Fire brigades need a machine that goes where a crew can't: into burning halls and underground garages with a weak roof, gas cylinders or unknown fumes. It is a tracked firefighting robot with a water monitor, driven by radio from a safe place. It drags its own supply hose in, aims the jet, shows the operator the way ahead, the jet and the surroundings, also through smoke, and reports gas and radiation.

It runs on batteries, since the air inside may hold little oxygen, and uses the brigades' 48 V chargers. Protection against heat must continue when its power fails. Crews want to take the water equipment off at the station, without opening the hull, to carry other loads.

A machine shop will build 20 a year. It has one welder and no tooling for moulding or pressing.

| Need | Target or limit |
|---|---|
| Length, width, height, with the monitor in any position | 1,250 x 750 x 1,300 mm (van and doors) |
| Mass | 300 kg at most |
| Speed on the level | at least 3 km/h |
| Steps; ramps | 150 mm; 35° |
| Pull on four charged 75 mm hoses | 2 kN |
| Water at the nozzle | 800 l/min at 7 bar |
| Highest line pressure | 14 bar |
| Aim | 80° to each side, 40° down to 80° up |
| Jet | from solid to a 90° shield |
| Running time | 4 h; batteries changed without a shutdown |
| Protection | IP65 |
| Hose connection | Storz B, lugs 89 mm apart, on G2 1/2 |
| Monitor outlet | G1 1/2, for the brigades' nozzles |

The designer's answer:

**What the robot has to resist**

I plan for 270 kg, a weight of 2,650 N.
- Hose: 2 kN to the rear.
- Ramp: 2,650 x sin 35° = 1,520 N.
- Jet: 7 bar gives 37.4 m/s, and 13.3 kg/s x 37.4 = 500 N of recoil.

**1. Raise the front of the tracks above the step.** The front drum's axis is 185 mm high, so a 150 mm step meets the track below it. A front wheel as small as the rear idler would have its axis at 123 mm and would butt against the step. The front drum also drives, by a 12-tooth sprocket in a bought rubber track of 72 mm pitch.

**2. Lay the motors lengthwise.** The hull is 330 mm wide inside. Two motors with brakes, placed end to end across it, need 2 x 175 = 350 mm. Even at the 750 mm limit they would leave 30 mm for each gearbox, whose planetary stage takes 68 mm. So each 600 W motor lies along the hull and drives a right-angle 44:1 gearbox. Hub motors in the tracks would stand in heat and water.

| Both tracks, at 137.5 mm radius | Pull |
|---|---|
| Rated, 2 x 72 N m | 1,050 N |
| Peak, 2 x 250 N m | 3,640 N |
| Brakes, 2 x 6 N m x 44 | 3,840 N |

The hose needs 138 N m a side, nearly twice the rating. Larger motors would serve only the few minutes of dragging or climbing, so I plan a short-time pull, limited by thermistors in the motors. How many minutes they last is to be worked out and put to the buyer.

**3. Keep track forces off the gearbox.** A 35 mm shaft runs in two 6007 bearings in a flanged housing that reaches into the drum. The outer bearing is 37 mm from the track's middle. If both runs pull with one track's peak of 1.82 kN, bending is 135 N m, or 32 MPa in the shaft. Peak torque puts 47 MPa of shear on its 30 mm end, whose keyway must still be checked for fatigue.

**4. Spring the road wheels, but stand firm.** Four wheels on steel bell cranks rise 30 mm over rubble. Each spring is fitted at about 800 N, which holds about 0.9 kN at the wheel. The front wheels carry an estimated 0.8 kN, so on a level floor the arms rest on their stops.

**5. Screw the hull together from thick plate.** A welded box would need its drive seats and gasket faces machined after welding, and would queue for the one welder. Instead, 19 mm aluminium sides are doweled and screwed to nose, belly and tail, with sealant in the seams. An 8 mm lid closes on a rubber gasket with 34 screws.

**6. Put the jet through both aiming axes.** A plain elbow could carry the nozzle beside the pan axis. At the 101 mm by which the waterway swings out, recoil would twist the pan drive with 50 N m, against 20 rated and 40 peak. An S-shaped waterway brings the nozzle back onto the axis. Its curved passage can't be bored, so the body is sand-cast in A356 round a core.

Both swivels use a crossed roller bearing with 11.3 kN static rating; 14 bar on the 45.2 mm seal bore lifts with 2.25 kN. With the recoil's 86 N m, the pan bearing's equivalent load is 0.5 + 2 x 86 / 57.5 + 0.44 x 2.25 = 4.5 kN. Worm drives with a lead angle under 5° should hold the aim without brakes; if the jet's vibration makes them creep, the motors need some. Hard stops limit pan to 90° each way and tilt to -45° and 90°.

**7. Shape the jet with a sliding sleeve.** At 37.4 m/s, 800 l/min needs 356 mm²; the ring gap round the fixed baffle has 380. A motor and lead screw move the sleeve 18 mm, from solid jet to shield. A strainer with 1.5 mm holes protects the 3.3 mm gap.

**8. Let hose and recoil lock the water module.** Pedestal, pipe and monitor stand on three posts with T-slots. They slide rearward onto studs in the lid, the way that the hose and the recoil of a forward jet push, and two hooks stop them from returning. Bolts through the lid would need the hull opened. The inlet points 30° down, toward the hose on the floor.

**9. Make cooling the unpowered state.** Eight sprays of 4 l/min cool the robot. Their valve needs power to stay shut.

**10. Feed from two packs.** Each 48 V, 960 Wh pack has its own diode, so one feeds the robot while the other is changed through the tail. The emergency stop opens the drive contactor and closes the brakes.

**11. Separate driving and looking.** One camera sits in the nose and one on the nozzle. Zoom and thermal cameras share a pan-and-tilt head whose cables run through hollow spindles. As the head is lowered, the plug in its mast meets a sealed socket in the mast's foot; a plug on a loose lead would leave a 24 mm hole in the lid whenever the head is off. The monitor's motors plug into a junction box that pans with it; one looped cable from there and one from the nozzle camera lead to the deck.

**Making 20 a year**
- Plates: mostly laser-cut, then milled where they need seats, recesses or true edges; the nose is milled.
- Most round pieces: turned from bar or tube.
- Monitor body and outlet elbow: sand-cast, with stock on the machined faces.
- Welding: pipes, arm hubs and the guard beside the gas detector.
- Nozzle bumper: printed in nylon powder.
- Bought: tracks, motors, gearboxes, bearings, worm wheels, packs, cameras, radio and gas detector.

**Assembly and service**
1. Stand belly, nose and battery bay on the right side plate; close with the left.
2. Lower in the gear motors, then the cross beam that supports the lid.
3. Fit electronics and batteries.
4. Add side frames, arms, springs, wheels and tracks.
5. Close the lid with its sockets and studs fitted.
6. Slide on the water module; add sprays, camera head, monitor and nozzle.

A gear motor comes out through the top, once lid, cross beam and its motor controller are off and track, sprocket and shaft have been drawn outside. The idler runs 36 mm forward for a track change.

**Check against the brief**

| Target | Verdict |
|---|---|
| Size | met: about 1,135 x 670 x 1,145 mm at the worst positions |
| Mass | 270 kg planned; to be weighed |
| Speed | met: 68 rpm x 0.864 m = 3.5 km/h |
| 150 mm step | geometry suits; to be tested |
| 35° ramp | the 2 kN allowed there and the brakes suffice; grip, motor heating and a sudden stop nose down to be tested |
| 2 kN hose pull | motors can do it for minutes only; it asks a grip of 2,000 / 2,650 = 0.75, to be tested in the wet; slip would call for other lugs |
| 800 l/min at 7 bar | gap is only 7% larger than the ideal; to be tested, and the baffle set further out if it falls short |
| 14 bar | to be pressure-tested |
| Aim | met: 90° each way, -45° to 90° |
| Solid jet to 90° shield | designed for 100°; to be tested |
| 4 h | 1,920 Wh allows 480 W on average; to be tested |
| Battery change while running | met: standing, it draws at most about 8 A of the other pack's 80 A |
| Cooling without power | sprays open by themselves while the hose is charged; their effect to be tested |
| IP65 | to be tested; not held while the battery door is open |
| Storz B, G2 1/2 and G1 1/2 | met: lugs 89 mm apart |
| Module off, hull shut | met: the lid stays shut; the camera head is lifted off first, since it overhangs the pipe, and a sealed socket in the mast's foot keeps its cable hole shut |
| 48 V chargers | open: each pack's diode blocks charging through its main poles, so its maker must add a charging contact |
| Unknown fumes | no explosion protection is drawn; the buyer must say whether flammable gas is meant |
| Radio, smoke, gas, radiation | link, thermal camera and a detector for both are fitted; range and view to be tested |

**Weak spots still open**
- Hose and ramp together ask 3,520 N, almost the peak pull, and could tip the robot backward. Crews must not plan on both; whether they need to is a question to the buyer. On slopes over 10° a tilt sensor on the control board makes the motor controllers hold the pull of both tracks to 2 kN, which on 35° leaves 480 N for the hose. At the coupling, 0.47 m high, that lifts the front with 226 N m. The weight, 0.492 m ahead of the idlers' axis, holds it down with 2,650 x (0.492 x cos 35° - 0.258 x sin 35°) = 676 N m. A jet aimed 45° down, as far as it goes, lifts with 558 N m and takes 354 N of the pull, which makes 617 N m in all: a thin margin. Just over 10° it is as thin, 1,115 of 1,165 N m. Up to 10° the pull isn't held, since the hose needs 2 kN on the level. That alone lifts with 940 N m, and the same jet makes it 1,498, more than the 1,304 N m with which the weight holds the front down on the level. So while crews drag hose there, they must aim the jet at least 45° up, which adds only 52 N m. A rule alone won't do: the control board must hold the jet there while the tracks pull hard, on ramps too; that isn't in the model yet.
- The centre of mass is estimated 85 mm behind the front road wheels and 258 mm high. In a hard stop, or facing down a ramp steeper than about 18°, the nose dips onto the raised track. Facing down more than 10°, the same sensor holds the speed to 1 km/h, so that closing brakes can't throw the robot over its nose. Dipped, it goes over at 46°, with its centre of mass 383 mm from where the front drum's track touches the ground. On 35° that centre must first rise 383 x (1 - cos 11°) = 7 mm; a stop from 1 km/h can raise it by 0.28² / (2 x 9.81) = 4 mm, one from full speed by 48 mm. Both limits also hold while the sensor is silent.
- Water runs at 13.9 m/s in the 35 mm swivels. The pump must make up that loss, which is still to be measured.

To the buyer: the limits on pull and speed rest on an estimated centre of mass. We won't release the robot until both are proven on a ramp, the pull limit also with the jet on.

design.py (build123d, millimetres) builds the pieces and their assembly, and ends with product, the parts list, where each made piece names the folder of its shop programs. Its other words: bodies: what moves as one, the first standing still; joins: how the copies of a body hold; joints: a tree, each at 0 in the pose drawn; stops: copies that meet at the end of a range; loops: pins that close a linkage; couples: gears, screws, belts and cables; rolls: how it runs on the floor; springs: their two ends; cables: drawn only; order: each copy with the way it comes from, and how far; show: about six seconds of the product at work; along: threaded on before the wire is fixed; yearly: how many are made in a year; spec: the ratings, loads, sizes and flows of such a product; drives: what moves each axis; tools: tool points with their payload. Part 1 of 6:

FILE: design.py
"""Tracked firefighting robot with a remote water monitor and a pan-and-tilt camera head. It faces -y; its left side is +x."""

import functools
import math
from contextlib import contextmanager

from build123d import *


UP, DOWN, LEFT, RIGHT, BACK, FRONT = (0, 0, 1), (0, 0, -1), (1, 0, 0), (-1, 0, 0), (0, 1, 0), (0, -1, 0)
SIDES = (1, -1)
BASE = (Align.CENTER, Align.CENTER, Align.MIN)

# ---------------------------------------------------------------- stock and standards
T3, T5, T6, T8, T10, T13, T16, T19 = 3.04, 4.76, 6.35, 7.94, 9.53, 12.7, 15.88, 19.05  # plate as sold
GASKET, GASKET_GAP = 2, 1.6  # flat rubber, free and squeezed
FOAM, FOAM_GAP = 4, 2.5  # closed-cell EPDM sponge, free and squeezed
CORD, CORD_GAP = 2, 1.55  # O-rings between faces, free and squeezed
LEAD_IN = 0.5  # chamfer on shaft ends and bore mouths
EDGE_BREAK = 0.3  # on cut edges that a hand meets; drawn square
PITCH = {3: 0.5, 4: 0.7, 5: 0.8, 6: 1, 8: 1.25, 10: 1.5, 12: 1.75, 16: 2}
CLEAR = {3: 3.4, 4: 4.5, 5: 5.5, 6: 6.6, 8: 9, 10: 11, 12: 13.5, 16: 17.5}
CAP_HEAD = {3: 5.5, 4: 7, 5: 8.5, 6: 10, 8: 13, 10: 16, 12: 18}  # ISO 4762
HEX_KEY = {3: 2, 4: 2.5, 5: 3, 6: 4, 8: 5, 10: 6, 12: 8}
HEXAGON = {8: (13, 5.3, 6.8), 10: (16, 6.4, 8.4), 12: (18, 7.5, 10.8), 16: (24, 10, 14.8)}  # across flats, head, nut
SUNK_HEAD = 2.24  # ISO 10642 head, in diameters
DRILL_POINT = 0.3  # length of a 118 degree point, in diameters
G14, G14_PITCH = 13.16, 1.337  # G1/4 pipe thread
G112, G212, G_PITCH = 47.8, 75.18, 2.309  # G1 1/2 and G2 1/2 pipe threads
FINE = 1.5  # pitch of gland and socket threads
BONDED, WASHER_T = 1, 1.6  # thickness of bonded seals, and of M6 and M8 washers
DOWEL_D, DOWEL_L, DOWEL_TIGHT, DOWEL_FREE = 6, 16, 5.97, 6.1  # ISO 2338 pins, and the holes that grip and that locate them

# ---------------------------------------------------------------- hull
HALF, WALL = 184, T19  # half the width, side plates
INSIDE = HALF - WALL
BELLY, WALL_TOP = 95, 435.5
FLOOR = BELLY + T13
CEILING = WALL_TOP + GASKET_GAP
DECK = CEILING + T8
NOSE_Y, NOSE_BACK, BROW_Y, CREASE_Z, CHIN = -25, 22, -2, 360, 28
BROW = math.degrees(math.atan2(BROW_Y - NOSE_Y, WALL_TOP - CREASE_Z))
TAIL_Y = 771
TAIL_IN = TAIL_Y - WALL
LID_X, LID_Y, LID_STEP, LID_END_STEP = 172, 10, 75, 57  # lid screws
LID_SIDE_SCREWS = [(s * LID_X, LID_Y + k * LID_STEP) for s in SIDES for k in range(11)]
LID_FRONT_SCREWS = [((k - 2.5) * LID_END_STEP, LID_Y) for k in range(6)]
LID_REAR_SCREWS = [(x, y + 10 * LID_STEP) for x, y in LID_FRONT_SCREWS]
LID_SCREWS = LID_SIDE_SCREWS + LID_FRONT_SCREWS + LID_REAR_SCREWS
NOSE_SCREWS = [(4, 408), *[(-12, 356 - 56 * k) for k in range(5)]]  # y, z on the side plates
BELLY_SCREWS = [(y, BELLY + T13 / 2) for y in (60, 150, 330, 480, 600, 720)]
TAIL_SCREWS = [(TAIL_Y - WALL / 2, z) for z in (150, 230, 310, 400)]
BEAM_Y, BEAM_Z, BULKHEAD_Y = 226, 268, 406  # cross members under the pedestal and ahead of the batteries
BEAM_SCREWS = [(BEAM_Y, 284), (BEAM_Y, 390)]
BULKHEAD_SCREWS = [(BULKHEAD_Y, 150), (BULKHEAD_Y, 270), (BULKHEAD_Y, 390)]
NOSE_DOWELS, TAIL_DOWELS = [(8, 150), (8, 330)], [(TAIL_Y - WALL / 2, z) for z in (190, 355)]  # two locate each plate on each side plate
BELLY_DOWELS, BULKHEAD_DOWELS = [(y, BELLY + T13 / 2) for y in (105, 660)], [(BULKHEAD_Y, z) for z in (190, 300)]
DOWEL_SLOT = 9  # the belly's rear pins lie in slots of this length, and set only its height
BEAM_REST = (BEAM_Y, BEAM_Z - DOWEL_D / 2)  # the cross beam is lowered onto two pins
SIDE_EDGE = 2  # chamfer round the side plates
HATCH_Y, HATCH_TOP, HATCH_LOW, HATCH_SUNK = (130, 505), 420, (358, 310), 9.5  # service hatch, its lower edge parallel to the track
HATCH_WINDOW = (316, 380, 130, 52)  # middle and size of the opening behind it
HATCH_SCREWS = [(146, 374), (146, 404)]
KEEPER_Y, KEEPER_SCREWS = 522, (352, 396)
EYE_X, EYE_Z = 137, 407
BOSS_Z, BOSS_D, BOSS_SEAT, BOSS_L, BOSS_PCD = 397, 64, 2, 33, 46  # nose camera
BLEND_D, BLEND_R, BLEND_H = 76, 3.175, 2.5  # the brow rises into the boss
BEZEL_D, BEZEL_T = 56, 9
CAMERA_D, CAMERA_L, GLASS_D, GLASS_T = 26, 28, 34, 3  # camera module and its window
STOP_Y, STOP_Z, GUARD_D, GUARD_L, GUARD_PANEL, GUARD_PCD = 700, 382, 68, 54, 26, 58  # emergency stop
BOSS_RING, GUARD_RING, POST_RING, FOOT_RING = 58, 47, 14, 26  # bores of the O-rings under what is screwed to the hull
LAMP_Y, LAMP_Z, LAMP_W, LAMP_H, LAMP_DEEP = 31, 459, 98, 64, 42
LAMP_BAND, LAMP_WAIST = 14, 1.5  # a band stands out round each end
LAMP_FLUTES, LAMP_FLUTE = (10, 21, 32), (5.5, 56, 2)  # between them cooling ribs run across
LAMP_SCREWS = [(a * 42, b * 25) for a in SIDES for b in SIDES]
LAMP_ARM_Y, LAMP_ARM_LOW, LAMP_ARM_HIGH = 56, (378, 404), (451, 467)
LAMP_GLAND = (116, 408)  # y, z in the side plate

# ---------------------------------------------------------------- battery bay and electronics
PACK_X, PACK_W, PACK_H, PACK_Y = 72, 132, 152, (424, TAIL_Y)
PACK_Z = FLOOR + T10
PACK_PLAY = 1.5  # between the guides, across and upward
PAD_Y, PAD_L, PAD_W, PAD_H, PAD_RAMP = (428, 704), 34, 20, 15, 12  # sponge pads under the roof take up that play
ROOF_Z = PACK_Z + PACK_H + PACK_PLAY + T10
ROOF_SCREWS = [(x, ROOF_Z + T10 / 2) for x in (-100, 0, 100)]
DOOR_W, DOOR_H, DOOR_Z, DOOR_RIM = 330, 196, 194, 4
DOOR_SCREWS = [(a * 152, DOOR_Z + b * 66) for a in SIDES for b in SIDES]
SWITCH_AT, TOW_AT = (-100, 370), (-132, 370)  # x, z of the main switch and the towing socket in the tail
CHOPPER_AT, CHOPPER_HOLES = (30, 388), [(a * 83, b * 26) for a in SIDES for b in SIDES]  # on the tail, which takes its heat
SLIDE_X, SLIDE_SCREWS = (-2 * PACK_X, 0, 2 * PACK_X), (470, 590, 710)  # battery guides, under and over the packs
SLIDE_Y, SLIDE_W, RIB_H, RIB_TAPER, RAMP, RAMP_DROP = (430, TAIL_IN - 0.5), 40, 8, 34, 30, 2
MOUNT_H = 15  # rubber mounts
TRAY_Z = ROOF_Z + T10 + MOUNT_H
TRAY_MOUNTS = [(a * 135, y) for a in SIDES for y in (435, 730)]
BOARD_W, BOARD_L, BOARD_T, BOARD_CORNER, STANDOFF = 130, 120, 1.6, 3, 10
BOARD_HOLES = [(a * 60, b * 55) for a in SIDES for b in SIDES]
POWER_AT, CONTROL_AT, CONVERTER_AT, RADIO_AT, CONTACTOR_AT = (-72, 503), (72, 503), (-85, 670), (60, 665), (-70, 590)
POWER_PLUGS = {"left lamp": (-44, -50), "right lamp": (-22, -50), "right brake": (0, -50), "left brake": (22, -50), "stop": (44, -50),
               "supply": (-44, 50), "coil": (-22, 50), "radio": (0, 50), "control": (34, 50), "valve": (-44, -24), "tow": (50, -28), "precharge": (-58, 10)}
CONTROL_PLUGS = {"right track": (-40, -50), "right pack": (-14, -50), "left pack": (14, -50), "left track": (40, -50),
                 "power": (-38, 50), "monitor": (0, 50), "head": (36, 50), "radio": (57, 8), "detector": (57, -24)}
CONVERTER_HOLES, RADIO_HOLES, CONTACTOR_HOLES = [(0, -48), (0, 48)], [(0, -52), (0, 52)], [(-30, 0), (30, 0)]
DRIVER_Y, DRIVER_Z, DRIVER_HOLES = 125, 315, [(a * 72, b * 30) for a in SIDES for b in SIDES]

# ---------------------------------------------------------------- tracks and running gear
TRACK_X, TRACK_W, TRACK_PITCH, TRACK_LINKS, BELT, LUG, HORN = 265, 140, 72, 32, 13, 18, 22
DRIVE_Y, DRIVE_Z, DRUM_R, SPROCKET_TEETH = 88, 185, 131, 12
ROAD_Y, ROAD_R, IDLER_R = (288, 453), 60, 92
ROAD_Z, IDLER_Z = LUG + BELT + ROAD_R, LUG + BELT + IDLER_R
DISC = 25.4  # width of each half of a twin wheel
GROOVE = T16 / 2 + T19  # half the room for the horns
WHEEL_HALF = GROOVE + DISC
WHEEL_SEATS, CAP_D, CAP_T, CAP_PCD = (-46, 28), 84, 8, 64
DRUM_PCD, DRUM_BORE, DRUM_RECESS, SPOKES = 112, 88, 9, 6
SHAFT_D, SHAFT_X = 35, (52, 310)  # drive shaft
HUB_X, HOUSING_X, HOUSING_D, HOUSING_PCD, HOUSING_FLANGE, HOUSING_RING = (251, 312), (169.5, 248), 80, 108, 12, 125
DRIVE_SEATS, SEAL_X, GEARBOX_PILOT = (173, 221), 240.5, 4
DRIVE_KEYS, KEY_L = (105, 283), 50
MOTOR_X, GEARBOX_L, MOTOR_L, BRAKE_L, GEAR_RATIO = 100, 128, 132, 42.8, 44  # from the drive axis backward
FRAME_X = HALF + T13
FRAME_SCREWS = [(185, 130), (185, 235), (290, 228), (412, 115), (440, 228), (590, 172), (700, 195), (750, 180)]
ARM_X = FRAME_X + 1.52
ARM_REACH, PIVOT_Z, LEVER, STOP_R, ARM_SWING = 75, 125, 82, 42, 21.6  # bell cranks with 30 mm of travel
PIVOT_D, PIVOT_HEAD, THRUST_D, THRUST_T = 28, 7, 42, ARM_X - FRAME_X
BUSH_D, BUSH_L, BUSH_OVER, BUSH_SUNK = 32, 20, 0.06, 3.4  # DIN 1494 bushes, pressed to depth with a stepped mandrel; an O-ring lies in front of each
ARM_HUB_D, ARM_HUB_SPIGOT, ARM_HUB_L = 39, 37, 88  # the hub reaches past the track's middle, so the wheel's load falls between its bushes
SPRING_D, SPRING_WIRE, SPRING_L, SPRING_FREE, SPRING_COILS = 44, 6.35, 118, 143, 9.5  # 820 N as fitted, 1800 N at the bump stop; the front wheel carries 790 N
SEAT_BACK, SEAT_SPIGOT, SPRING_RISE = 10, 8, (2, -10)  # the springs lean, to pass between the wheels and the track
STRUT_L = SPRING_L + 2 * SEAT_BACK  # from eye to eye: seat and plunger swing on pins and slide in each other, so the spring stays straight
STRUT_TUBE, STRUT_BORE, STRUT_REACH, STRUT_VENT, STRUT_PLAY = 28, 20, 76, 4, 0.2  # the play leaves room for the hard anodising
SEAT_PIN_D, SEAT_PIN_BORE, SEAT_FOOT, SEAT_FLOAT, SEAT_WASHER = 16, 8.5, (24, 2), 1, (8.4, 24, 2)  # an ISO 7093 washer keeps each eye on its pin
SEAT_PIN_L = SEAT_FOOT[1] + SPRING_D + SEAT_FLOAT
WELD_BEVEL, WELD_RECESS = 4, (46, 1)  # the hub's weld fills this bevel, and its crown stays below the thrust face
STOP_PIN_HOLE, ARM_END = 11.97, 25
AXLE_D, AXLE_PILOT, AXLE_HEAD, AXLE_SEAT = 20, 24, (34, 4), (34.5, 4.2)  # the axles pass through their plates from behind
COLLAR_SEAT, AXLE_WASHER, AXLE_NUT = 36, (20, 28, 2), (30, 10)  # 150 N m on the nut clamps with 45 kN: the seats stay shut to 240 N m, and peak drive torque asks 197
TENSION_Y, JACK_L, BAR_FRONT, BAR_H = 700, 90, 110, 56  # tensioner
BAR_BOLTS, BAR_SLOT, IDLER_TRAVEL = (-30, 44), 13, (-36, 14)  # from the idler's axle; run forward it frees 72 mm of track, and the horns need 50
SKID_Y, SKID_L, SKID_W, SKID_GAP, SKID_SCREWS = 520, 240, 38, 2, (-95, 0, 95)  # carries the upper run over the springs
SKID_SLEEVE = (6.4, 9, 30)  # it takes the screw's preload off the plastic

# ---------------------------------------------------------------- deck fittings and water pipes
RAIL_X, RAIL_W, RAIL_Y = 134, 25, (36, 742)
RAIL_SCREWS = (52, 172, 300, 420, 500, 650, 726)
RAIL_TOP = DECK + T10
CLAMP_Y, CLAMP_SCREWS, CLAMP_TOP = (133, 586), (127, 141), 492
SPRAY_X, SPRAY_Z, SPRAY_D, SPRAY_WALL, SPRAY_Y = 157, 482, 22.225, 2, (24, 706)
SPRAY_TOP_Y, SPRAY_CROSS_Y, SPRAY_END, SPRAY_BOSS, NOZZLE_FLATS = 212, 370, 22, 30, 17.462
PAN_Y = 150
POSTS, POST_D, POST_FOOT, POST_PCD = [(0, 58), (80, 218), (-80, 218)], 52, 62, 28
STUD_NECK, STUD_HEAD, STUD_LIP, STUD_H, STUD_PLAY, STUD_SLIDE = 20, 30, 8, 17.6, 0.2, 24  # the posts slide back onto three studs in the lid
PLATE_TOP, PLATE_D = 520, 200
LOCK_Y, LOCK_Z, LOCK_TURN, HOOK_SWING = 250, 514, (24, 129), 40
FLANGE_Z, FLANGE_T, FLANGE_D, FLANGE_PCD = 568, 17, 152, 120
RISER_PCD, RISER_FOOT, RISER_SCREWS = 122, 6, (55, 68)
ADAPTER_Z, ADAPTER_TOP = FLANGE_Z + FLANGE_T + GASKET_GAP, 629
PIPE_D, PIPE_WALL, PIPE_Z, PIPE_END, ELBOW_R = 48.3, 3.7, 485, 665, 57  # 1 1/2 inch pipe
PIPE_BORE = PIPE_D - 2 * PIPE_WALL
RISE, REDUCER_L, INLET_D, INLET_WALL, INLET_R, INLET_L = 30, 30, 76.1, 3.2, 76, 52
STRAINER_RIM, STRAINER_D, STRAINER_L, STRAINER_T, STRAINER_HOLE = 69, (62, 30), 70, 1, 1.5  # it stops what the nozzle's 3.3 mm gap and the sprays would not pass
TAP_Y, TAP_H, SADDLE_Y, SADDLE_SCREWS = 495, 42, 612, 36
SADDLE_FEET = [(s * 25, SADDLE_Y) for s in SIDES]
VALVE_BODY, VALVE_OUTLET, BALL_D, VALVE_BORE = 26, 26, 18, 8  # angle valve for the sprays
AERIAL_X, AERIAL_Y, AERIAL_L = -78, (328, 388), 497
LADDER_Y, LADDER_H, RUNG_STEP, RUNGS = (535, 700), 445, 48, 9
DETECTOR_AT, DETECTOR_Z, DETECTOR_GLAND = (-80, 640), 470, (-100, 712)
DECK_SOCKETS = [(80, 470), (74, 552)]
BREATHER_AT = (-66, 712)

# ---------------------------------------------------------------- monitor: x to its left, the nozzle toward -y
PAN, TILT = -25, 23
BASE_Z, BASE_T, BASE_D, BASE_PCD = ADAPTER_TOP + GASKET_GAP, 14, 112, 92
BARREL_D, BARREL_Z, PAN_MOUTH, TILT_MOUTH, TILT_Z = 80, (668, 746), 673, -33, 862
WAY, SPIGOT_D, NECK_D, BARREL_BORE = 35, 45, 50, 70  # both swivels
SWIVEL_SEATS, WHEEL_S, RING_S, SEAL_S, SPIGOT_L, BARREL_L = (12, 44), 34, 51, 60, 64, 66  # depths from the mouth
ROLLERS_W, STEADY_D, STEADY_W = 10, 58, 7  # the crossed rollers take the water's thrust, 2.25 kN at 14 bar, and the jet's moment; the ball bearing steadies the tip
SEAL_BORE, SEAL_LEAD, SEAL_LEAD_ANGLE = SPIGOT_D + 0.2, (54, 56.5), 20
RETAINER_S, RETAINER_SEAT, SWIVEL_KEY = 6, 38.8, 33
KEY_W, KEY_H, KEY_LONG, KEY_SUNK, KEYWAY = 6, 4, 20, 2.5, 1.7  # two low keys, DIN 6885-3
PAN_RANGE, TILT_RANGE = (-90, 90), (-45, 90)  # from straight ahead and level
LUG_R, LUG_H, LUG_ARC, PAN_PIN_R, PAN_PIN_OUT = (27, BARREL_BORE / 2), 4.5, 20, 30.5, 5  # a lug on each retainer ends the range
LUG_TURN, TILT_LUG_ARC = 90 + sum(TILT_RANGE) / 2, 180 - LUG_ARC - (TILT_RANGE[1] - TILT_RANGE[0])
WORM_TEETH, WORM_PITCH_D, WORM_MODULE, WHEEL_FACE, WHEEL_D = 32, 24, 2, 16, 69.2  # the tilt drive's rated torque gives 235 MPa on the flanks (315 at its peak) and 90 at the roots
WORM_Y = (WORM_TEETH * WORM_MODULE + WORM_PITCH_D) / 2
WORM_LEAD = math.pi * WORM_MODULE
WORM_HALF, WORM_THREAD, WORM_BOX, WORM_HOLES, WORM_BORE, WORM_BEARING_W = 38, 18, 42, 33, 31.99, 9
BEND_R, BEND_TURN, LOOP_X = 38, 78, -101  # the S-shaped waterway
TUBE, TUBE_WALL = (28, 33, 18), 6  # half its width, its front and its back
WEB_X, WEB_Z, WEB_T = -118, 698, 14
ELBOW_D, COLLAR_D, OUTLET_D = 49, 52, 56
ELBOW_BEND, OUTLET = 26, (42, 62)  # distances along the nozzle from the tilt axis
NOZZLE_D, NOZZLE_END, SLIDE_D = 58, 248, 50
JOINT_N, JOINT_SCREW_N, JOINT_STEP_N, JOINT_SEAL_N, JOINT_END_N, JOINT_D = 104, 111, 118, 125, 130, (50, 48)  # the nozzle turns on its coupling, and is set upright by three screws
YOKE_N, YOKE_BOSS, ROD_H, ROD_D, ROD_N, LUG_N = 146, 13, 56, 16, (168.5, 233), 206
ACTUATOR_HUMP, HUMP_H = (36, 60), 7  # a block stands up on the actuator's back
ACTUATOR_L, ACTUATOR_W, ACTUATOR_H, ACTUATOR_HOLES = 74, 44, 48, [(a * 16, b * 18) for a in SIDES for b in SIDES]
SLEEVE_N, SLEEVE_D, STROKE = (181, 266), 64, (-15, 3)  # drawn back it throws a shield of 100 degrees, pushed out a solid jet
BUMPER_N, BUMPER_D, FOG_TEETH = (219, 270), 82, 30
EYEPIECE_H, EYEPIECE_N, EYEPIECE_D, EYEPIECE_SEAM, PLUG_L = 127, (122, 212), 58, 7, 72  # nozzle camera

# ---------------------------------------------------------------- camera head: x to its left, looking toward -y
MAST_AT, HEAD_PAN, HEAD_PAN_RANGE, HEAD_TILT_RANGE = (90, 680), 27, (-170, 170), (-45, 90)
FOOT_D, FOOT_H, FOOT_PCD, MAST_D, MAST_SPIGOT, MAST_SUNK = 52, 38, 40, 44, 36, 23
MAST_BORE, MAST_THREAD, HEAD_SEAT = 24, 7.5, 8.5  # a sealed socket sits in the foot, this high above the lid, and its plug in the mast's lower end
SOLE_Z, BOX_X, BOX_W, BOX_TOP = 584, (-38, 88), 86, 653
BOX_RIM, BOX_RIM_H, BOX_BLEND = 7, 5, 6.35  # the base flares into a foot flange
BOX_SCREWS = [(x, b * 37) for x in (-31, 25, 78) for b in SIDES]
HEAD_Z, HEAD_X, HEAD_H, HEAD_Y = 748, (-51, 57), 122, (-44, 46)
UPRIGHT_T, COVER_T, COVER_SCREWS = 24, 44, [(b * 38, z) for b in SIDES for z in (630, 680, 728)]
UPRIGHT_FACETS, HEAD_RIBS, RIB_STEP, RIB_GAP = 12, 22, 4.5, (2.5, 1)  # the upright's top is faceted, and the head's finely ribbed
UPRIGHT_SCREWS = [(b * 37, z) for b in SIDES for z in (614, 644)]
CUP_L, CUP_D, CUP_PCD, SPINDLE_D, SPINDLE_BORE, SPINDLE_PCD, SPINDLE_FLANGE = 24, 58, 47, 25, 16, 56, 66  # both head joints
CUP_SEAL, CUP_SEATS, CUP_STOP_R, CUP_STOP_D, CUP_STOP_HOLE, CUP_STOP_DEEP = (28, 35, 4), (-18, -7), 24.5, 4, 3.98, 5
GEAR_TEETH, PINION_TEETH, MODULE, GEAR_Z, GEAR_BACKLASH = 44, 20, 1, (9, 16), 0.08
PINION_X = (GEAR_TEETH + PINION_TEETH) * MODULE / 2
MOTOR_PLATE_Z = T8 + 20
MOTOR_POSTS = [(x, b * 22) for x in (22, 66) for b in SIDES]
HEAD_MOTOR_HOLES = [(PINION_X + x, b * 9) for x in (-8, 25) for b in SIDES]
FACE_W, FACE_H = 104, 112
FACE_SCREWS = [(a * 46, b * 50) for a in SIDES for b in SIDES]
HEAD_LAMPS = [(a * 34, b * 38) for a in SIDES for b in SIDES]
HEAD_WINDOWS, FACE_LAND = (24, -26), 1.5  # a lobed land runs round windows and lamps
WINDOW_RINGS = {"Zoom camera": (50, (0, 60, 90, 120, 180, 225, 315)), "Thermal camera": (42, range(0, 360, 60))}  # circle and angles of the screws


# ================================================================ modelling helpers
def polar(r, angle):
    return r * math.cos(math.radians(angle)), r * math.sin(math.radians(angle))


def frame(origin, z=UP, x=None):
    """A place whose z axis points along z."""
    return Location(Plane(origin, x or (BACK if abs(z[0]) > 0.9 else LEFT), z))


def on_top(points, z, way=UP):
    return [frame((x, y, z), way) for x, y in points]


def on_side(points, x, way):
    return [frame((x, y, z), way) for y, z in points]


def on_end(points, y, way):
    return [frame((x, y, z), way) for x, z in points]


def round_about(count, pcd, z, start=0, way=UP):
    return on_top([polar(pcd / 2, start + 360 * k / count) for k in range(count)], z, way)


def moved(points, to):
    return [(a + to[0], b + to[1]) for a, b in points]


def half_section(*corners):
    """Half a turned piece, from corners (radius, z) or (radius, z, chamfer)."""
    points = []
    for k, (r, z, *size) in enumerate(corners):
        here = Vector(r, z)
        beside = [Vector(*corners[(k + step) % len(corners)][:2]) for step in (-1, 1)]
        points += [here + (other - here).normalized() * size[0] for other in beside] if size else [here]
    with BuildSketch(Plane.XZ) as sketch:
        Polygon(*[(p.X, p.Y) for p in points], align=None)
    return sketch.sketch


def outline(plane, *corners):
    """A flat shape, from corners (u, v) or (u, v, radius), counterclockwise."""
    with BuildSketch(plane) as sketch:
        Polygon(*[c[:2] for c in corners], align=None)
        for u, v, *radius in corners:
            if radius:
                fillet(sketch.vertices().sort_by_distance((u, v, 0))[0], radius[0])
    return sketch.sketch


def panel(plane, u0, u1, v0, v1, radius):
    return outline(plane, (u0, v0, radius), (u1, v0, radius), (u1, v1, radius), (u0, v1, radius))


def end_plane(y):
    """Across the robot at y: u is x, v is z, and it faces forward."""
    return Plane.XZ.offset(-y)


def tangent(a, b):
    """Direction of the outward normal of a belt that runs counterclockwise from circle a to circle b, each (u, v, radius)."""
    du, dv = b[0] - a[0], b[1] - a[1]
    return math.degrees(math.atan2(dv, du) - math.acos((a[2] - b[2]) / math.hypot(du, dv)))


def wrapped(plane, *circles):
    """The shape that a belt encloses round these circles, counterclockwise."""
    rim = lambda c, angle: (c[0] + polar(c[2], angle)[0], c[1] + polar(c[2], angle)[1])
    with BuildSketch(plane) as sketch:
        with BuildLine():
            for before, here, after in zip(circles[-1:] + circles[:-1], circles, circles[1:] + circles[:1]):
                start, end = tangent(before, here), tangent(here, after)
                ThreePointArc(rim(here, start), rim(here, start + (end - start) % 360 / 2), rim(here, end))
                Line(rim(here, end), rim(after, end))
        make_face()
    return sketch.sketch


def cut_holes(places, *profile):
    """Cuts a hole of this half section, which runs down from z = 0, at each place."""
    with BuildPart() as tool:
        revolve(half_section((0, 0), *profile), Axis.Z)
    with Locations(*places):
        add(tool.part, mode=Mode.SUBTRACT)


def bore(places, d, depth):
    cut_holes(places, (d / 2, 0), (d / 2, -depth), (0, -depth))


def clearance(places, size, depth):
    bore(places, CLEAR[size], depth)


def countersunk(places, size, depth):
    head, r = SUNK_HEAD * size / 2, CLEAR[size] / 2
    cut_holes(places, (head, 0), (r, r - head), (r, -depth), (0, -depth))


def counterbored(places, size, sunk, depth):
    head, r = CAP_HEAD[size] / 2 + 0.5, CLEAR[size] / 2
    cut_holes(places, (head, 0), (head, -sunk), (r, -sunk), (r, -depth), (0, -depth))


def tapped(places, size, depth):
    """A blind thread, with the tap drill two pitches deeper."""
    core, end = round(size - PITCH[size] + 0.01, 1), depth + 2 * PITCH[size]
    cut_holes(places, (size / 2, 0), (size / 2, -depth), (core / 2, -depth), (core / 2, -end), (0, -end - DRILL_POINT * core))


def drilled(places, d, depth):
    cut_holes(places, (d / 2, 0), (d / 2, -depth), (0, -depth - DRILL_POINT * d))


def keyseat(place, width, length, depth):
    """A round-ended slot along the place's x, cut down from it."""
    with BuildSketch(Plane(place)) as slot:
        SlotOverall(length, width)
    extrude(slot.sketch, -depth, mode=Mode.SUBTRACT)


def d_shape(plane, d, across):
    """The section of a shaft with one flat, which faces +x."""
    with BuildSketch(plane) as sketch:
        Circle(d / 2)
        with Locations((across, 0)):
            Rectangle(d, d, mode=Mode.SUBTRACT)
    return sketch.sketch


def gear_outline(plane, teeth, backlash, module=MODULE):
    """Involute teeth of 20 degrees; the first tooth points along +x."""
    pitch = teeth * module / 2
    base, root, tip = pitch * math.cos(math.radians(20)), pitch - 1.25 * module, pitch + module
    involute = lambda r: math.degrees(math.tan(a := math.acos(min(base / r, 1))) - a)
    half = lambda r: 90 / teeth - math.degrees(backlash / 2 / pitch) + involute(pitch) - involute(r)
    with BuildSketch(plane) as sketch:
        with BuildLine():
            for k in range(teeth):
                at = 360 * k / teeth
                for way in (-1, 1):
                    ThreePointArc(*[polar(r, at + way * half(r)) for r in (root, pitch, tip)])
                RadiusArc(polar(tip, at - half(tip)), polar(tip, at + half(tip)), -tip)
                Line(polar(root, at + half(root)), polar(root, at + 360 / teeth - half(root)))
        make_face()
    return sketch.sketch


def sector(plane, inner, outer, middle, arc):
    with BuildSketch(plane) as sketch:
        with BuildLine() as path:
            CenterArc((0, 0), (inner + outer) / 2, middle - arc / 2, arc)
        trace(path.wire(), outer - inner)
    return sketch.sketch


def spoke_windows(plane, inner, outer, spoke, radius):
    with BuildSketch(plane) as sketch:
        Circle(outer)
        Circle(inner, mode=Mode.SUBTRACT)
        with PolarLocations(0, SPOKES):
            Rectangle(outer + 1, spoke, align=(Align.MIN, Align.CENTER), mode=Mode.SUBTRACT)
        fillet(sketch.vertices(), radius)
    return sketch.sketch


def ring(inner, outer, height, edge=0):
    edges = (edge,) if edge else ()
    with BuildPart() as part:
        revolve(half_section((inner / 2, 0), (outer / 2, 0, *edges), (outer / 2, height, *edges), (inner / 2, height)), Axis.Z)
    return part.part


# ================================================================ standard parts
def hexagon(flats, low, high):
    """A hexagon with chamfered corners."""
    with BuildPart() as part:
        with BuildSketch(Plane.XY.offset(low)):
            RegularPolygon(flats / 2, 6, major_radius=False)
        extrude(amount=high - low)
        r, drop = flats / 2 - 0.1, flats / 12
        revolve(half_section((0, low), (r, low), (r + 1.7 * drop, low + drop), (r + 1.7 * drop, high - drop), (r, high), (0, high)), Axis.Z, mode=Mode.INTERSECT)
    return part.part


def socket_screw(d, length, top, *head):
    with BuildPart() as screw:
        revolve(half_section((0, -length), (d / 2, -length, 0.12 * d), *head, (0, top)), Axis.Z)
        with BuildSketch(Plane.XY.offset(top)):
            RegularPolygon(HEX_KEY[d] / 2, 6, major_radius=False)
        extrude(amount=-0.45 * d, mode=Mode.SUBTRACT)
    return screw.part


def make_cap_screw(d, length):
    return socket_screw(d, length, d, (d / 2, 0), (CAP_HEAD[d] / 2, 0), (CAP_HEAD[d] / 2, d, 0.08 * d))


def make_countersunk_screw(d, length):
    return socket_screw(d, length, 0, (d / 2, (1 - SUNK_HEAD) * d / 2), (SUNK_HEAD * d / 2, 0))


def make_button_screw(d, length):
    return socket_screw(d, length, 0.55 * d, (d / 2, 0), (0.95 * d, 0), (0.95 * d, 0.08 * d), (0.75 * d, 0.36 * d), (0.4 * d, 0.55 * d))


def make_set_screw(d, length):
    return socket_screw(d, length, 0, (d / 2, 0))


def make_bolt(d, length):
    with BuildPart() as bolt:
        revolve(half_section((0, -length), (d / 2, -length, 0.6), (d / 2, 0), (0, 0)), Axis.Z)
        add(hexagon(HEXAGON[d][0], 0, HEXAGON[d][1]))
    return bolt.part


def make_nut(d):
    with BuildPart() as nut:
        add(hexagon(HEXAGON[d][0], 0, HEXAGON[d][2]))
        Hole(d / 2)
    return nut.part


def make_lock_nut(d):
    flats, _, height = HEXAGON[d]
    with BuildPart() as nut:  # with a nylon insert
        add(hexagon(flats, 0, height))
        revolve(half_section((0, height), (0.47 * flats, height), (0.4 * flats, height + 0.3 * d), (0, height + 0.3 * d)), Axis.Z)
        Hole(d / 2)
    return nut.part


def make_thin_nut(d, flats, height):
    with BuildPart() as nut:
        add(hexagon(flats, 0, height))
        Hole(d / 2)
    return nut.part


def make_dowel(d, length):
    with BuildPart() as pin:
        revolve(half_section((0, 0), (d / 2, 0, d / 10), (d / 2, length, d / 10), (0, length)), Axis.Z)
    return pin.part


def make_lip_seal(d, outside, width):
    """Its closed back is at z = width."""
    r, rim, wall = d / 2, outside / 2, (outside - d) / 8
    with BuildPart() as seal:
        revolve(half_section((r, 0), (r + wall, 0), (r + 1.3 * wall, 0.6 * width), (rim - wall, 0.6 * width), (rim - wall, 0), (rim, 0), (rim, width), (r, width)), Axis.Z)
    return seal.part


def make_washer(inner, outer, thickness):
    return ring(inner, outer, thickness)


def make_standoff(d, flats, length):
    with BuildPart() as standoff:
        add(hexagon(flats, 0, length))
        Hole(d / 2)
    return standoff.part


def make_inner_ring(d, outside, width):
    return ring(d, d + 0.32 * (outside - d), width)


def make_outer_ring(d, outside, width):
    """With balls, cage and seals."""
    return ring(d + 0.32 * (outside - d) + 0.1, outside, width, 0.3)


def raceway(d, outside, width, play=0):
    """Corners of the V-groove in which the rollers or balls hold a swivel bearing's rings together."""
    r, deep = d / 2 + 0.16 * (outside - d) + play, 0.08 * (outside - d)
    return (r, 0), (r, width / 2 - deep), (r - deep, width / 2), (r, width / 2 + deep), (r, width)


def make_swivel_inner_ring(d, outside, width):
    with BuildPart() as inner:
        revolve(half_section((d / 2, 0), *raceway(d, outside, width), (d / 2, width)), Axis.Z)
    return inner.part


def make_swivel_outer_ring(d, outside, width):
    with BuildPart() as outer:  # rollers or balls and seals are drawn as one with it
        revolve(half_section((outside / 2, 0, 0.3), (outside / 2, width, 0.3), *raceway(d, outside, width, 0.05)[::-1]), Axis.Z)
    return outer.part


def make_circlip(inner, outer, thickness):
    with BuildPart() as clip:
        add(ring(inner, outer, thickness))
        Box(0.15 * inner, outer, 3 * thickness, align=(Align.CENTER, Align.MAX, Align.CENTER), mode=Mode.SUBTRACT)
    return clip.part


def make_shaft_circlip(groove, thickness, back, lug, lug_w, gap, hole):
    """DIN 471, with its lugs."""
    r, across = groove / 2, (gap + lug_w) / 2
    with BuildPart() as clip:
        with BuildSketch():
            with Locations((0, 0.2 * back)):
                Circle(r + 0.8 * back)
            with Locations(*[(s * across, -0.6 * r) for s in SIDES]):
                Rectangle(lug_w, r + lug, align=(Align.CENTER, Align.MAX))
            Circle(r + lug, mode=Mode.INTERSECT)
            Circle(r, mode=Mode.SUBTRACT)
            Rectangle(gap, groove, align=(Align.CENTER, Align.MAX), mode=Mode.SUBTRACT)
            with Locations(*[(s * across, -math.sqrt((r + lug - hole) ** 2 - across ** 2)) for s in SIDES]):
                Circle(hole / 2, mode=Mode.SUBTRACT)
        extrude(amount=thickness)
    return clip.part


def make_o_ring(d, cord):
    with BuildPart() as seal:
        Torus((d + cord) / 2, cord / 2)
    return seal.part


def seal_recess(d, inner):
    """Corners of a recess in the face z = 0, from the radius inner outward, that holds an O-ring of this bore."""
    return (inner, CORD_GAP), (d / 2 + CORD + 0.1, CORD_GAP), (d / 2 + CORD + 0.1, 0)


def make_key(width, height, length):
    with BuildPart() as key:
        with BuildSketch():
            SlotOverall(length, width)
        extrude(amount=height)
    return key.part


def make_gland(d, flats, height, cable):
    with BuildPart() as gland:
        revolve(half_section((0, -7), (d / 2, -7, LEAD_IN), (d / 2, height, d / 8), (0, height)), Axis.Z)
        add(hexagon(flats, 0, 0.22 * height))
        add(hexagon(flats, 0.35 * height, 0.75 * height))
        Hole(cable / 2)
    return gland.part


def make_deck_socket():
    with BuildPart() as socket:  # drawn as one with its plug
        revolve(half_section((0, -7), (10, -7, LEAD_IN), (10, 0), (11.5, 0), (11.5, 4), (10, 4), (10, 8), (11, 8), (11, 20, 1), (9.5, 20), (9.5, 34), (7, 40), (7, 46), (0, 46)), Axis.Z)
    return socket.part


def make_disc(d, thickness):
    with BuildPart() as disc:
        Cylinder(d / 2, thickness, align=BASE)
    return disc.part


# ================================================================ hull
HULL_PROFILE = [(NOSE_Y + CHIN, BELLY), (TAIL_Y, BELLY), (TAIL_Y, WALL_TOP), (BROW_Y, WALL_TOP), (NOSE_Y, CREASE_Z), (NOSE_Y, BELLY + CHIN)]
SIDE_SCREWS = NOSE_SCREWS + BELLY_SCREWS + TAIL_SCREWS + BEAM_SCREWS + BULKHEAD_SCREWS
GUIDE_SCREWS = [(x, y) for x in SLIDE_X for y in SLIDE_SCREWS]
*EYES, BLEND_AT = [frame((x, NOSE_Y + (z - CREASE_Z) * math.tan(math.radians(BROW)), z), (0, -polar(1, BROW)[0], polar(1, BROW)[1]), LEFT) for x, z in ((EYE_X, EYE_Z), (-EYE_X, EYE_Z), (0, BOSS_Z))]
BOSS_AT = frame((0, BOSS_SEAT, BOSS_Z), FRONT)
GUARD_AT = frame((HALF, STOP_Y, STOP_Z), LEFT)
LAMP_ARM_SCREWS = [(LAMP_ARM_Y, z) for z in LAMP_ARM_LOW]
HULL_DOWELS = {"Nose": NOSE_DOWELS, "Belly": BELLY_DOWELS, "Tail": TAIL_DOWELS, "Bulkhead": BULKHEAD_DOWELS}
GEARBOX_HOLD = round_about(2, HOUSING_PCD, 0, 30)  # under the housing's flange: they hold the gearbox while the shaft is out


def under_hatch(point):
    return HATCH_Y[0] < point[0] < HATCH_Y[1] and point[1] > HATCH_LOW[0]


def hatch_outline(x, less):
    return outline(Plane.YZ.offset(x), (HATCH_Y[0] + less, HATCH_LOW[0] + less, 12 - less), (HATCH_Y[1] - less, HATCH_LOW[1] + less, 12 - less),
                   (HATCH_Y[1] - less, HATCH_TOP - less, 12 - less), (HATCH_Y[0] + less, HATCH_TOP - less, 12 - less))


def hatch_window(x, more=0):
    y, z, length, height = HATCH_WINDOW
    return panel(Plane.YZ.offset(x), y - length / 2 - more, y + length / 2 + more, z - height / 2 - more, z + height / 2 + more, 10 + more)


def side_plate(s):
    out, inward = (s, 0, 0), (-s, 0, 0)
    with BuildPart() as plate:
        extrude(outline(Plane.YZ.offset(s * INSIDE), *HULL_PROFILE), WALL, dir=out)
        chamfer(plate.edges().group_by(Axis.X)[-1 if s > 0 else 0], SIDE_EDGE)
        bore(on_side([(DRIVE_Y, DRIVE_Z)], s * HALF, out), HOUSING_D, WALL)
        countersunk([frame((s * HALF, DRIVE_Y, DRIVE_Z), out) * at for at in GEARBOX_HOLD], 6, WALL)
        drilled(on_side([p for points in HULL_DOWELS.values() for p in points if p != BELLY_DOWELS[-1]], s * INSIDE, inward), DOWEL_FREE, DOWEL_L / 2)
        keyseat(frame((s * INSIDE, *BELLY_DOWELS[-1]), inward, BACK), DOWEL_FREE, DOWEL_SLOT, DOWEL_L / 2)
        drilled(on_side([BEAM_REST], s * INSIDE, inward), DOWEL_TIGHT, DOWEL_L / 2 + 2)
        clearance([frame((s * HALF, DRIVE_Y, DRIVE_Z), out) * at for at in round_about(6, HOUSING_PCD, 0)], 8, WALL)
        countersunk(on_side([p for p in SIDE_SCREWS if s < 0 or not under_hatch(p)], s * HALF, out), 5, WALL)
        tapped(on_side(FRAME_SCREWS + TENSION_SCREWS, s * HALF, out), 8, 12.6)
        bore(on_side([LAMP_GLAND], s * HALF, out), 12, WALL)
        tapped(on_side(LAMP_ARM_SCREWS, s * HALF, out), 6, 13)
        tapped(on_side(moved(DRIVER_HOLES, (DRIVER_Y, DRIVER_Z)), s * INSIDE, inward), 5, 10)
        tapped(on_top([p for p in LID_SIDE_SCREWS if s * p[0] > 0], WALL_TOP), 4, 9)
        if s > 0:
            extrude(hatch_outline(HALF, 0), -HATCH_SUNK, mode=Mode.SUBTRACT)
            extrude(hatch_window(HALF, 6.5), -HATCH_SUNK - FOAM_GAP, mode=Mode.SUBTRACT)  # the gasket's bed
            extrude(hatch_window(HALF), -WALL, mode=Mode.SUBTRACT)
            countersunk(on_side(filter(under_hatch, SIDE_SCREWS), HALF - HATCH_SUNK, out), 5, WALL)
            tapped(on_side(HATCH_SCREWS, HALF - HATCH_SUNK, out), 4, 5.2)
            tapped(on_side([(KEEPER_Y, z) for z in KEEPER_SCREWS], HALF, out), 5, 12)
            bore([GUARD_AT], 46, WALL)
            clearance([GUARD_AT * at for at in round_about(4, GUARD_PCD, 0, 45)], 4, WALL)
    return plate.part


def make_left_side_plate():
    return side_plate(1)


def make_right_side_plate():
    return side_plate(-1)  # without hatch and stop button


def side_threads(points, dowels=()):
    """Threads for the screws that come through both side plates, and holes for the pins."""
    for s in SIDES:
        tapped(on_side(points, s * INSIDE, (s, 0, 0)), 5, 16)
        if dowels:
            drilled(on_side(dowels, s * INSIDE, (s, 0, 0)), DOWEL_TIGHT, DOWEL_L / 2 + 2)


def make_nose():
    with BuildPart() as blend:
        Cylinder(BLEND_D / 2, BLEND_H, align=BASE)
        with Locations((0, 0, BLEND_R)):
            Torus(BLEND_D / 2, BLEND_R, mode=Mode.SUBTRACT)
    with BuildPart() as nose:
        extrude(outline(Plane.YZ, HULL_PROFILE[0], (NOSE_BACK, BELLY), (NOSE_BACK, WALL_TOP), *HULL_PROFILE[3:]), INSIDE, both=True)
        add(BLEND_AT * blend.part)
        split(bisect_by=end_plane(NOSE_Y), keep=Keep.BOTTOM)
        extrude(panel(end_plane(NOSE_BACK), 26 - INSIDE, INSIDE - 26, BELLY + CHIN + 4, CREASE_Z - 8, 16), 32, mode=Mode.SUBTRACT)  # lightening pocket
        bore([BOSS_AT * Pos(0, 0, BOSS_L)], BOSS_D + 0.2, BOSS_L)
        bore([BOSS_AT], 14, NOSE_BACK)
        clearance([BOSS_AT * at for at in round_about(3, BOSS_PCD, 0, 90)], 4, NOSE_BACK)
        tapped(EYES, 8, 16)
        tapped(on_top(LID_FRONT_SCREWS, WALL_TOP), 4, 9)
        side_threads(NOSE_SCREWS, NOSE_DOWELS)
    return nose.part


def make_belly():
    with BuildPart() as belly:
        with Locations((0, (NOSE_BACK + TAIL_IN) / 2, BELLY)):
            Box(2 * INSIDE, TAIL_IN - NOSE_BACK, T13, align=BASE)
        side_threads(BELLY_SCREWS, BELLY_DOWELS)
        tapped(on_top(GUIDE_SCREWS, FLOOR), 5, 8.7)
    return belly.part


def bay_opening(y):
    """Its sill lies level with the guides."""
    return panel(end_plane(y), -PACK_X - PACK_W / 2 - 3, PACK_X + PACK_W / 2 + 3, PACK_Z - 0.2, PACK_Z + PACK_H + PACK_PLAY + RAMP_DROP, 3)


def make_tail():
    with BuildPart() as tail:  # with the battery opening
        with Locations((0, TAIL_Y - WALL / 2, BELLY)):
            Box(2 * INSIDE, WALL, WALL_TOP - BELLY, align=BASE)
        extrude(bay_opening(TAIL_Y), WALL, mode=Mode.SUBTRACT)
        side_threads(TAIL_SCREWS, TAIL_DOWELS)
        tapped(on_top(LID_REAR_SCREWS, WALL_TOP), 4, 9)
        tapped(on_end(DOOR_SCREWS, TAIL_Y, BACK), 6, 13)
        bore(on_end([SWITCH_AT], TAIL_Y, BACK), 22, WALL)
        bore(on_end([TOW_AT], TAIL_Y, BACK), 16, WALL)
        tapped(on_end(moved(CHOPPER_HOLES, CHOPPER_AT), TAIL_IN, FRONT), 5, 10)
        countersunk(on_end(ROOF_SCREWS, TAIL_Y, BACK), 4, WALL)
    return tail.part


def make_cross_beam():
    with BuildPart() as beam:  # carries the lid under the rear posts, limits its gasket's squeeze, and lifts out to free the gear motors
        with Locations((0, BEAM_Y, BEAM_Z)):
            Box(2 * INSIDE, T13, CEILING - BEAM_Z, align=BASE)
        extrude(panel(end_plane(BEAM_Y), 30 - INSIDE, INSIDE - 30, BEAM_Z + 22, WALL_TOP - 50, 20), T13, both=True, mode=Mode.SUBTRACT)
        for x, y in POSTS[1:]:  # room for the studs' bolts
            extrude(panel(end_plane(BEAM_Y), x - 18, x + 18, WALL_TOP - 14, WALL_TOP + 14, 6), T13, both=True, mode=Mode.SUBTRACT)
        side_threads(BEAM_SCREWS)
    return beam.part


SOCKETS = [(s * PACK_X, PACK_Z + PACK_H - 22) for s in SIDES]
SOCKET_HOLES, SOCKET_DEEP = [(-30, 0), (30, 0)], 15


def make_bulkhead():
    back = BULKHEAD_Y + T13 / 2
    with BuildPart() as wall:  # front of the battery bay
        with Locations((0, BULKHEAD_Y, FLOOR)):
            Box(2 * INSIDE, T13, CEILING - FLOOR, align=BASE)
        extrude(panel(end_plane(back), 28 - INSIDE, INSIDE - 28, TRAY_Z, WALL_TOP - 22, 20), T13, mode=Mode.SUBTRACT)
        for x, z in SOCKETS:
            extrude(panel(end_plane(back), x - 21, x + 21, z - 11, z + 11, 4), T13, mode=Mode.SUBTRACT)
            bore(on_end(moved(SOCKET_HOLES, (x, z)), back, BACK), 4, T13)
        countersunk(on_end(ROOF_SCREWS, back - T13, FRONT), 4, T13)
        side_threads(BULKHEAD_SCREWS, BULKHEAD_DOWELS)
    return wall.part


def make_bay_roof():
    front = BULKHEAD_Y + T13 / 2
    with BuildPart() as roof:
        extrude(panel(Plane.XY.offset(ROOF_Z), 4 - INSIDE, INSIDE - 4, front, TAIL_IN, 3), T10)
        for s in SIDES:
            extrude(panel(Plane.XY.offset(ROOF_Z), s * PACK_X - 50, s * PACK_X + 50, front + 50, TAIL_IN - 50, 20), T10, mode=Mode.SUBTRACT)
        for y, way in ((front, FRONT), (TAIL_IN, BACK)):
            tapped(on_end(ROOF_SCREWS, y, way), 4, 14)
        bore(on_top(TRAY_MOUNTS, ROOF_Z + T10), 4, T10)
        bore(on_top(GUIDE_SCREWS, ROOF_Z + T10), 5, T10)
    return roof.part

def make_battery_guide():
    (front, back), rib = SLIDE_Y, PACK_X - PACK_W / 2 - PACK_PLAY / 2
    with BuildPart() as guide:  # a pack slides on each side of its rib; taper and ramp lead it in
        with Locations((0, (front + back) / 2, 0)):
            Box(SLIDE_W, back - front, T10, align=BASE)
        extrude(outline(Plane.XY.offset(T10), (-rib, front), (rib, front), (rib, back - RIB_TAPER), (1.5, back), (-1.5, back), (-rib, back - RIB_TAPER)), RIB_H)
        with Locations(Pos(0, back, T10 - RAMP_DROP) * Rot(-RAMP, 0, 0)):
            Box(2 * SLIDE_W, 2 * SLIDE_W, 2 * RIB_H, align=BASE, mode=Mode.SUBTRACT)
        clearance(on_top([(0, y) for y in SLIDE_SCREWS], T10 + RIB_H), 5, T10 + RIB_H)
    return guide.part


def make_pack_pad():
    with BuildPart() as pad:  # it hangs under the roof and is squeezed by a quarter; a pack meets its ramp first
        extrude(outline(Plane.YZ, (0, 0), (0, -PAD_H, 1), (PAD_L - PAD_RAMP, -PAD_H, 4), (PAD_L, -T10, 1), (PAD_L, 0)), PAD_W / 2, both=True)
    return pad.part


def door_outline(less):
    return panel(Plane.XY, less - DOOR_W / 2, DOOR_W / 2 - less, less - DOOR_H / 2, DOOR_H / 2 - less, 12.5 - less)


def make_battery_door():
    with BuildPart() as door:  # its rim stops on the tail when the gasket is squeezed
        extrude(door_outline(0), T13)
        extrude(door_outline(DOOR_RIM), FOAM_GAP, mode=Mode.SUBTRACT)
        clearance(on_top(moved(DOOR_SCREWS, (0, -DOOR_Z)), T13), 6, T13)
    return door.part


def make_door_gasket():
    reach = PACK_X + PACK_W / 2 + 3
    with BuildPart() as gasket:  # the bar across its middle presses the packs into their sockets
        extrude(door_outline(DOOR_RIM + 0.5), FOAM)
        for low, high in ((PACK_Z - DOOR_Z, -10), (10, DOOR_Z - PACK_Z)):
            extrude(panel(Plane.XY, -reach, reach, low, high, 5), FOAM, mode=Mode.SUBTRACT)
        clearance(on_top(moved(DOOR_SCREWS, (0, -DOOR_Z)), FOAM), 6, FOAM)
    return gasket.part


def make_thumb_screw():
    with BuildPart() as screw:
        revolve(half_section((0, -20), (3, -20, LEAD_IN), (3, 0), (6, 0), (6, 10), (12, 10, LEAD_IN), (12, 15, LEAD_IN), (0, 15)), Axis.Z)
    return screw.part


def make_main_switch():
    with BuildPart() as switch:
        revolve(half_section((0, -22), (11, -22, LEAD_IN), (11, 0), (14, 0), (14, 2.5, 1), (6, 2.5), (0, 1.8)), Axis.Z)
    return switch.part


def make_tow_socket():
    with BuildPart() as socket:  # with its cap; 24 V from outside lifts the brakes of a dead robot
        revolve(half_section((0, -10), (8, -10, LEAD_IN), (8, 0), (10, 0), (10, 14, 1), (0, 14)), Axis.Z)
    return socket.part


def make_lid():
    with BuildPart() as lid:
        extrude(panel(Plane.XY.offset(-T8), -HALF, HALF, BROW_Y, TAIL_Y, 8), T8)
        chamfer(lid.edges().group_by(Axis.Z)[-1], 2)
        countersunk(on_top(LID_SCREWS, 0), 4, T8)
        clearance(on_top(POSTS, 0), 10, T8)
        bore(on_top([(s * RAIL_X, y) for s in SIDES for y in RAIL_SCREWS], 0), 5, T8)
        clearance(on_top(SADDLE_FEET, 0), 5, T8)
        clearance(on_top([DETECTOR_AT], 0), 8, T8)
        bore(on_top(DECK_SOCKETS, 0), 20, T8)
        bore(on_top([MAST_AT], 0), MAST_BORE, T8)
        bore(on_top([DETECTOR_GLAND], 0), 12, T8)
        bore(on_top([BREATHER_AT, *[(AERIAL_X, y) for y in AERIAL_Y]], 0), 16, T8)
        clearance([Pos(*MAST_AT) * at for at in round_about(4, FOOT_PCD, 0, 45)], 5, T8)
    return lid.part


def make_lid_gasket():
    with BuildPart() as gasket:
        extrude(panel(Plane.XY, -HALF, HALF, BROW_Y, TAIL_Y, 8), GASKET)
        extrude(panel(Plane.XY, -INSIDE, INSIDE, NOSE_BACK, TAIL_IN, 6), GASKET, mode=Mode.SUBTRACT)
        clearance(on_top(LID_SCREWS, GASKET), 4, GASKET)
    return gasket.part


def make_hatch():
    with BuildPart() as hatch:
        extrude(hatch_outline(0, 1), T8)
        countersunk(on_side(HATCH_SCREWS, T8, LEFT), 4, T8)
    return hatch.part


def make_hatch_gasket():
    with BuildPart() as gasket:
        extrude(hatch_window(0, 6), FOAM)
        extrude(hatch_window(0), FOAM, mode=Mode.SUBTRACT)
    return gasket.part


def make_hatch_keeper():
    toe, low, high = HATCH_Y[1] - KEEPER_Y - 2, KEEPER_SCREWS[0] - 12, KEEPER_SCREWS[1] + 26
    with BuildPart() as keeper:  # its toe holds the hatch's rear end shut
        extrude(panel(Plane.YZ, toe - 10, 12, low, high, 5), 5)
        extrude(panel(Plane.YZ, toe - 10, toe, low, high - 18, 4.9), HATCH_SUNK - T8, dir=RIGHT)
        extrude(panel(Plane.YZ, toe - 8, toe + 2, high - 30, high - 3, 4), 30)
        countersunk(on_side([(0, z) for z in KEEPER_SCREWS], 5, LEFT), 5, 5)
    return keeper.part


def make_eye_bolt():
    with BuildPart() as eye:  # DIN 580 M8
        revolve(half_section((0, -13), (4, -13, 0.6), (4, 0), (10, 0), (10, 3), (6, 7), (0, 7)), Axis.Z)
        with Locations((0, 0, 18)):
            Torus(14, 4, rotation=(0, 90, 0))
    return eye.part


def make_camera_boss():
    seat = BOSS_L - CAMERA_L
    with BuildPart() as boss:
        revolve(half_section((7, 0), (BOSS_RING / 2, 0), (BOSS_RING / 2, CORD_GAP), (BOSS_D / 2, CORD_GAP, LEAD_IN), (BOSS_D / 2, BOSS_L, 3), (CAMERA_D / 2 + 0.1, BOSS_L, LEAD_IN), (CAMERA_D / 2 + 0.1, seat), (7, seat)), Axis.Z)
        tapped(round_about(3, BOSS_PCD, 0, 90, DOWN), 4, 12)
        tapped(round_about(6, BOSS_PCD, BOSS_L), 3, 9)
    return boss.part


def make_bezel():
    with BuildPart() as bezel:
        revolve(half_section((GLASS_D / 2 + 0.2, 0), (BEZEL_D / 2, 0), (BEZEL_D / 2, BEZEL_T, 1.5), (14, BEZEL_T, 2), (14, GLASS_T + 0.8), (GLASS_D / 2 + 0.2, GLASS_T + 0.8)), Axis.Z)
        counterbored(round_about(6, BOSS_PCD, BEZEL_T), 3, 3, BEZEL_T)
    return bezel.part


def make_window_gasket():
    return ring(22, GLASS_D, 1)  # under the glass; it also presses the camera into its pocket


def make_camera_module():
    with BuildPart() as camera:
        revolve(half_section((0, -CAMERA_L), (CAMERA_D / 2, -CAMERA_L, LEAD_IN), (CAMERA_D / 2, 0), (9, 0), (6, -3), (0, -2)), Axis.Z)
    return camera.part


def make_stop_guard():
    r = GUARD_D / 2
    with BuildPart() as guard:
        revolve(half_section(*seal_recess(GUARD_RING, 23), (r, 0, LEAD_IN), (r, GUARD_L, 2), (29.5, GUARD_L, LEAD_IN), (29.5, GUARD_PANEL), (11.15, GUARD_PANEL), (11.15, GUARD_PANEL - 4), (23, GUARD_PANEL - 4)), Axis.Z)  # 22 mm panel hole
        tapped(round_about(4, GUARD_PCD, 0, 45, DOWN), 4, 13)
    return guard.part


def make_stop_button():
    with BuildPart() as button:
        revolve(half_section((6.1, -16), (11, -16, LEAD_IN), (11, 0), (15, 0), (15, 11, 1), (6.1, 11)), Axis.Z)
    return button.part


def make_stop_mushroom():
    with BuildPart() as head:
        revolve(half_section((0, -10), (6, -10), (6, 15), (15, 15), (22, 20), (28, 26), (28, 37), (25, 41.5), (16, 44), (0, 45)), Axis.Z)
    return head.part


def make_stop_contacts():
    with BuildPart() as block:
        with Locations((0, 0, -16)):
            Cylinder(15, 12, align=BASE)
        with Locations((0, 0, -52)):
            Box(30, 28, 36, align=BASE)
        bore([frame((0, 0, -4))], 22, 12.5)
    return block.part


def make_lamp_arm():
    with BuildPart() as arm:
        extrude(panel(Plane.YZ, -17, 17, LAMP_ARM_LOW[0] - 13, LAMP_ARM_HIGH[1] + 13, 8), T10 / 2, both=True)
        clearance(on_side([(0, z) for z in LAMP_ARM_LOW], T10 / 2, LEFT), 6, T10)
        countersunk(on_side([(0, z) for z in LAMP_ARM_HIGH], -T10 / 2, RIGHT), 5, T10)  # flush, so that the lid passes
    return arm.part


LAMP_WINDOW, LAMP_SEAT = (72, 38), GLASS_T + 0.8


def lamp_waist(depth):
    """Cuts top and bottom back between the end bands."""
    reach, low = LAMP_W / 2 - LAMP_BAND, LAMP_H / 2 - LAMP_WAIST
    for turn in (0, 180):
        extrude(panel(Plane.XY.rotated((0, 0, turn)), -reach, reach, low, LAMP_H, 6), depth, mode=Mode.SUBTRACT)


def make_lamp_housing():
    w, h = LAMP_WINDOW[0] / 2, LAMP_WINDOW[1] / 2
    with BuildPart() as housing:  # z points forward
        extrude(panel(Plane.XY, -LAMP_W / 2, LAMP_W / 2, -LAMP_H / 2, LAMP_H / 2, 8), -LAMP_DEEP)
        chamfer(housing.edges().group_by(Axis.Z)[0], 3)
        lamp_waist(-LAMP_DEEP)
        for s in SIDES:
            for at in on_end([(0, -z) for z in LAMP_FLUTES], s * (LAMP_H / 2 - LAMP_WAIST), (0, s, 0)):
                keyseat(at, *LAMP_FLUTE)
        extrude(panel(Plane.XY, -w - 3, w + 3, -h - 3, h + 3, 6), -LAMP_SEAT, mode=Mode.SUBTRACT)
        extrude(panel(Plane.XY, -w, w, -h, h, 6), 8 - LAMP_DEEP, mode=Mode.SUBTRACT)
        tapped(on_top(LAMP_SCREWS, 0), 3, 8)
        tapped(on_side([(z - LAMP_Z, LAMP_Y - LAMP_ARM_Y) for z in LAMP_ARM_HIGH], -LAMP_W / 2, RIGHT), 5, 8.5)
        bore([frame((0, 0, -LAMP_DEEP), DOWN)], 12, 8)
    return housing.part


def make_lamp_unit():
    w, h = LAMP_WINDOW[0] / 2 - 0.2, LAMP_WINDOW[1] / 2 - 0.2
    with BuildPart() as unit:  # two reflectors on a metal-core board
        extrude(panel(Plane.XY.offset(-LAMP_SEAT), -w, w, -h, h, 6), 8 + LAMP_SEAT - LAMP_DEEP)
        cut_holes(on_top([(-17.5, 0), (17.5, 0)], -LAMP_SEAT), (16.5, 0), (11, -10), (4, -15), (0, -15))
    return unit.part


def make_lamp_glass():
    w, h = LAMP_WINDOW[0] / 2 + 2.7, LAMP_WINDOW[1] / 2 + 2.7
    with BuildPart() as glass:
        extrude(panel(Plane.XY, -w, w, -h, h, 6), -GLASS_T)
    return glass.part


def make_lamp_gasket():
    w, h = LAMP_WINDOW[0] / 2, LAMP_WINDOW[1] / 2
    with BuildPart() as gasket:
        extrude(panel(Plane.XY, -w - 2.8, w + 2.8, -h - 2.8, h + 2.8, 6), 1)
        extrude(panel(Plane.XY, -w, w, -h, h, 6), 1, mode=Mode.SUBTRACT)
    return gasket.part


def make_lamp_grille():
    with BuildPart() as grille:
        with BuildSketch() as slots:
            RectangleRounded(LAMP_WINDOW[0] - 4, LAMP_WINDOW[1] - 4, 4)
            with GridLocations(17, 0, 4, 1):
                Rectangle(LAMP_W, 3.2, rotation=38, mode=Mode.SUBTRACT)
        extrude(panel(Plane.XY, -LAMP_W / 2, LAMP_W / 2, -LAMP_H / 2, LAMP_H / 2, 8), T3)
        lamp_waist(T3)
        extrude(slots.sketch, T3, mode=Mode.SUBTRACT)
        clearance(on_top(LAMP_SCREWS, T3), 3, T3)
    return grille.part
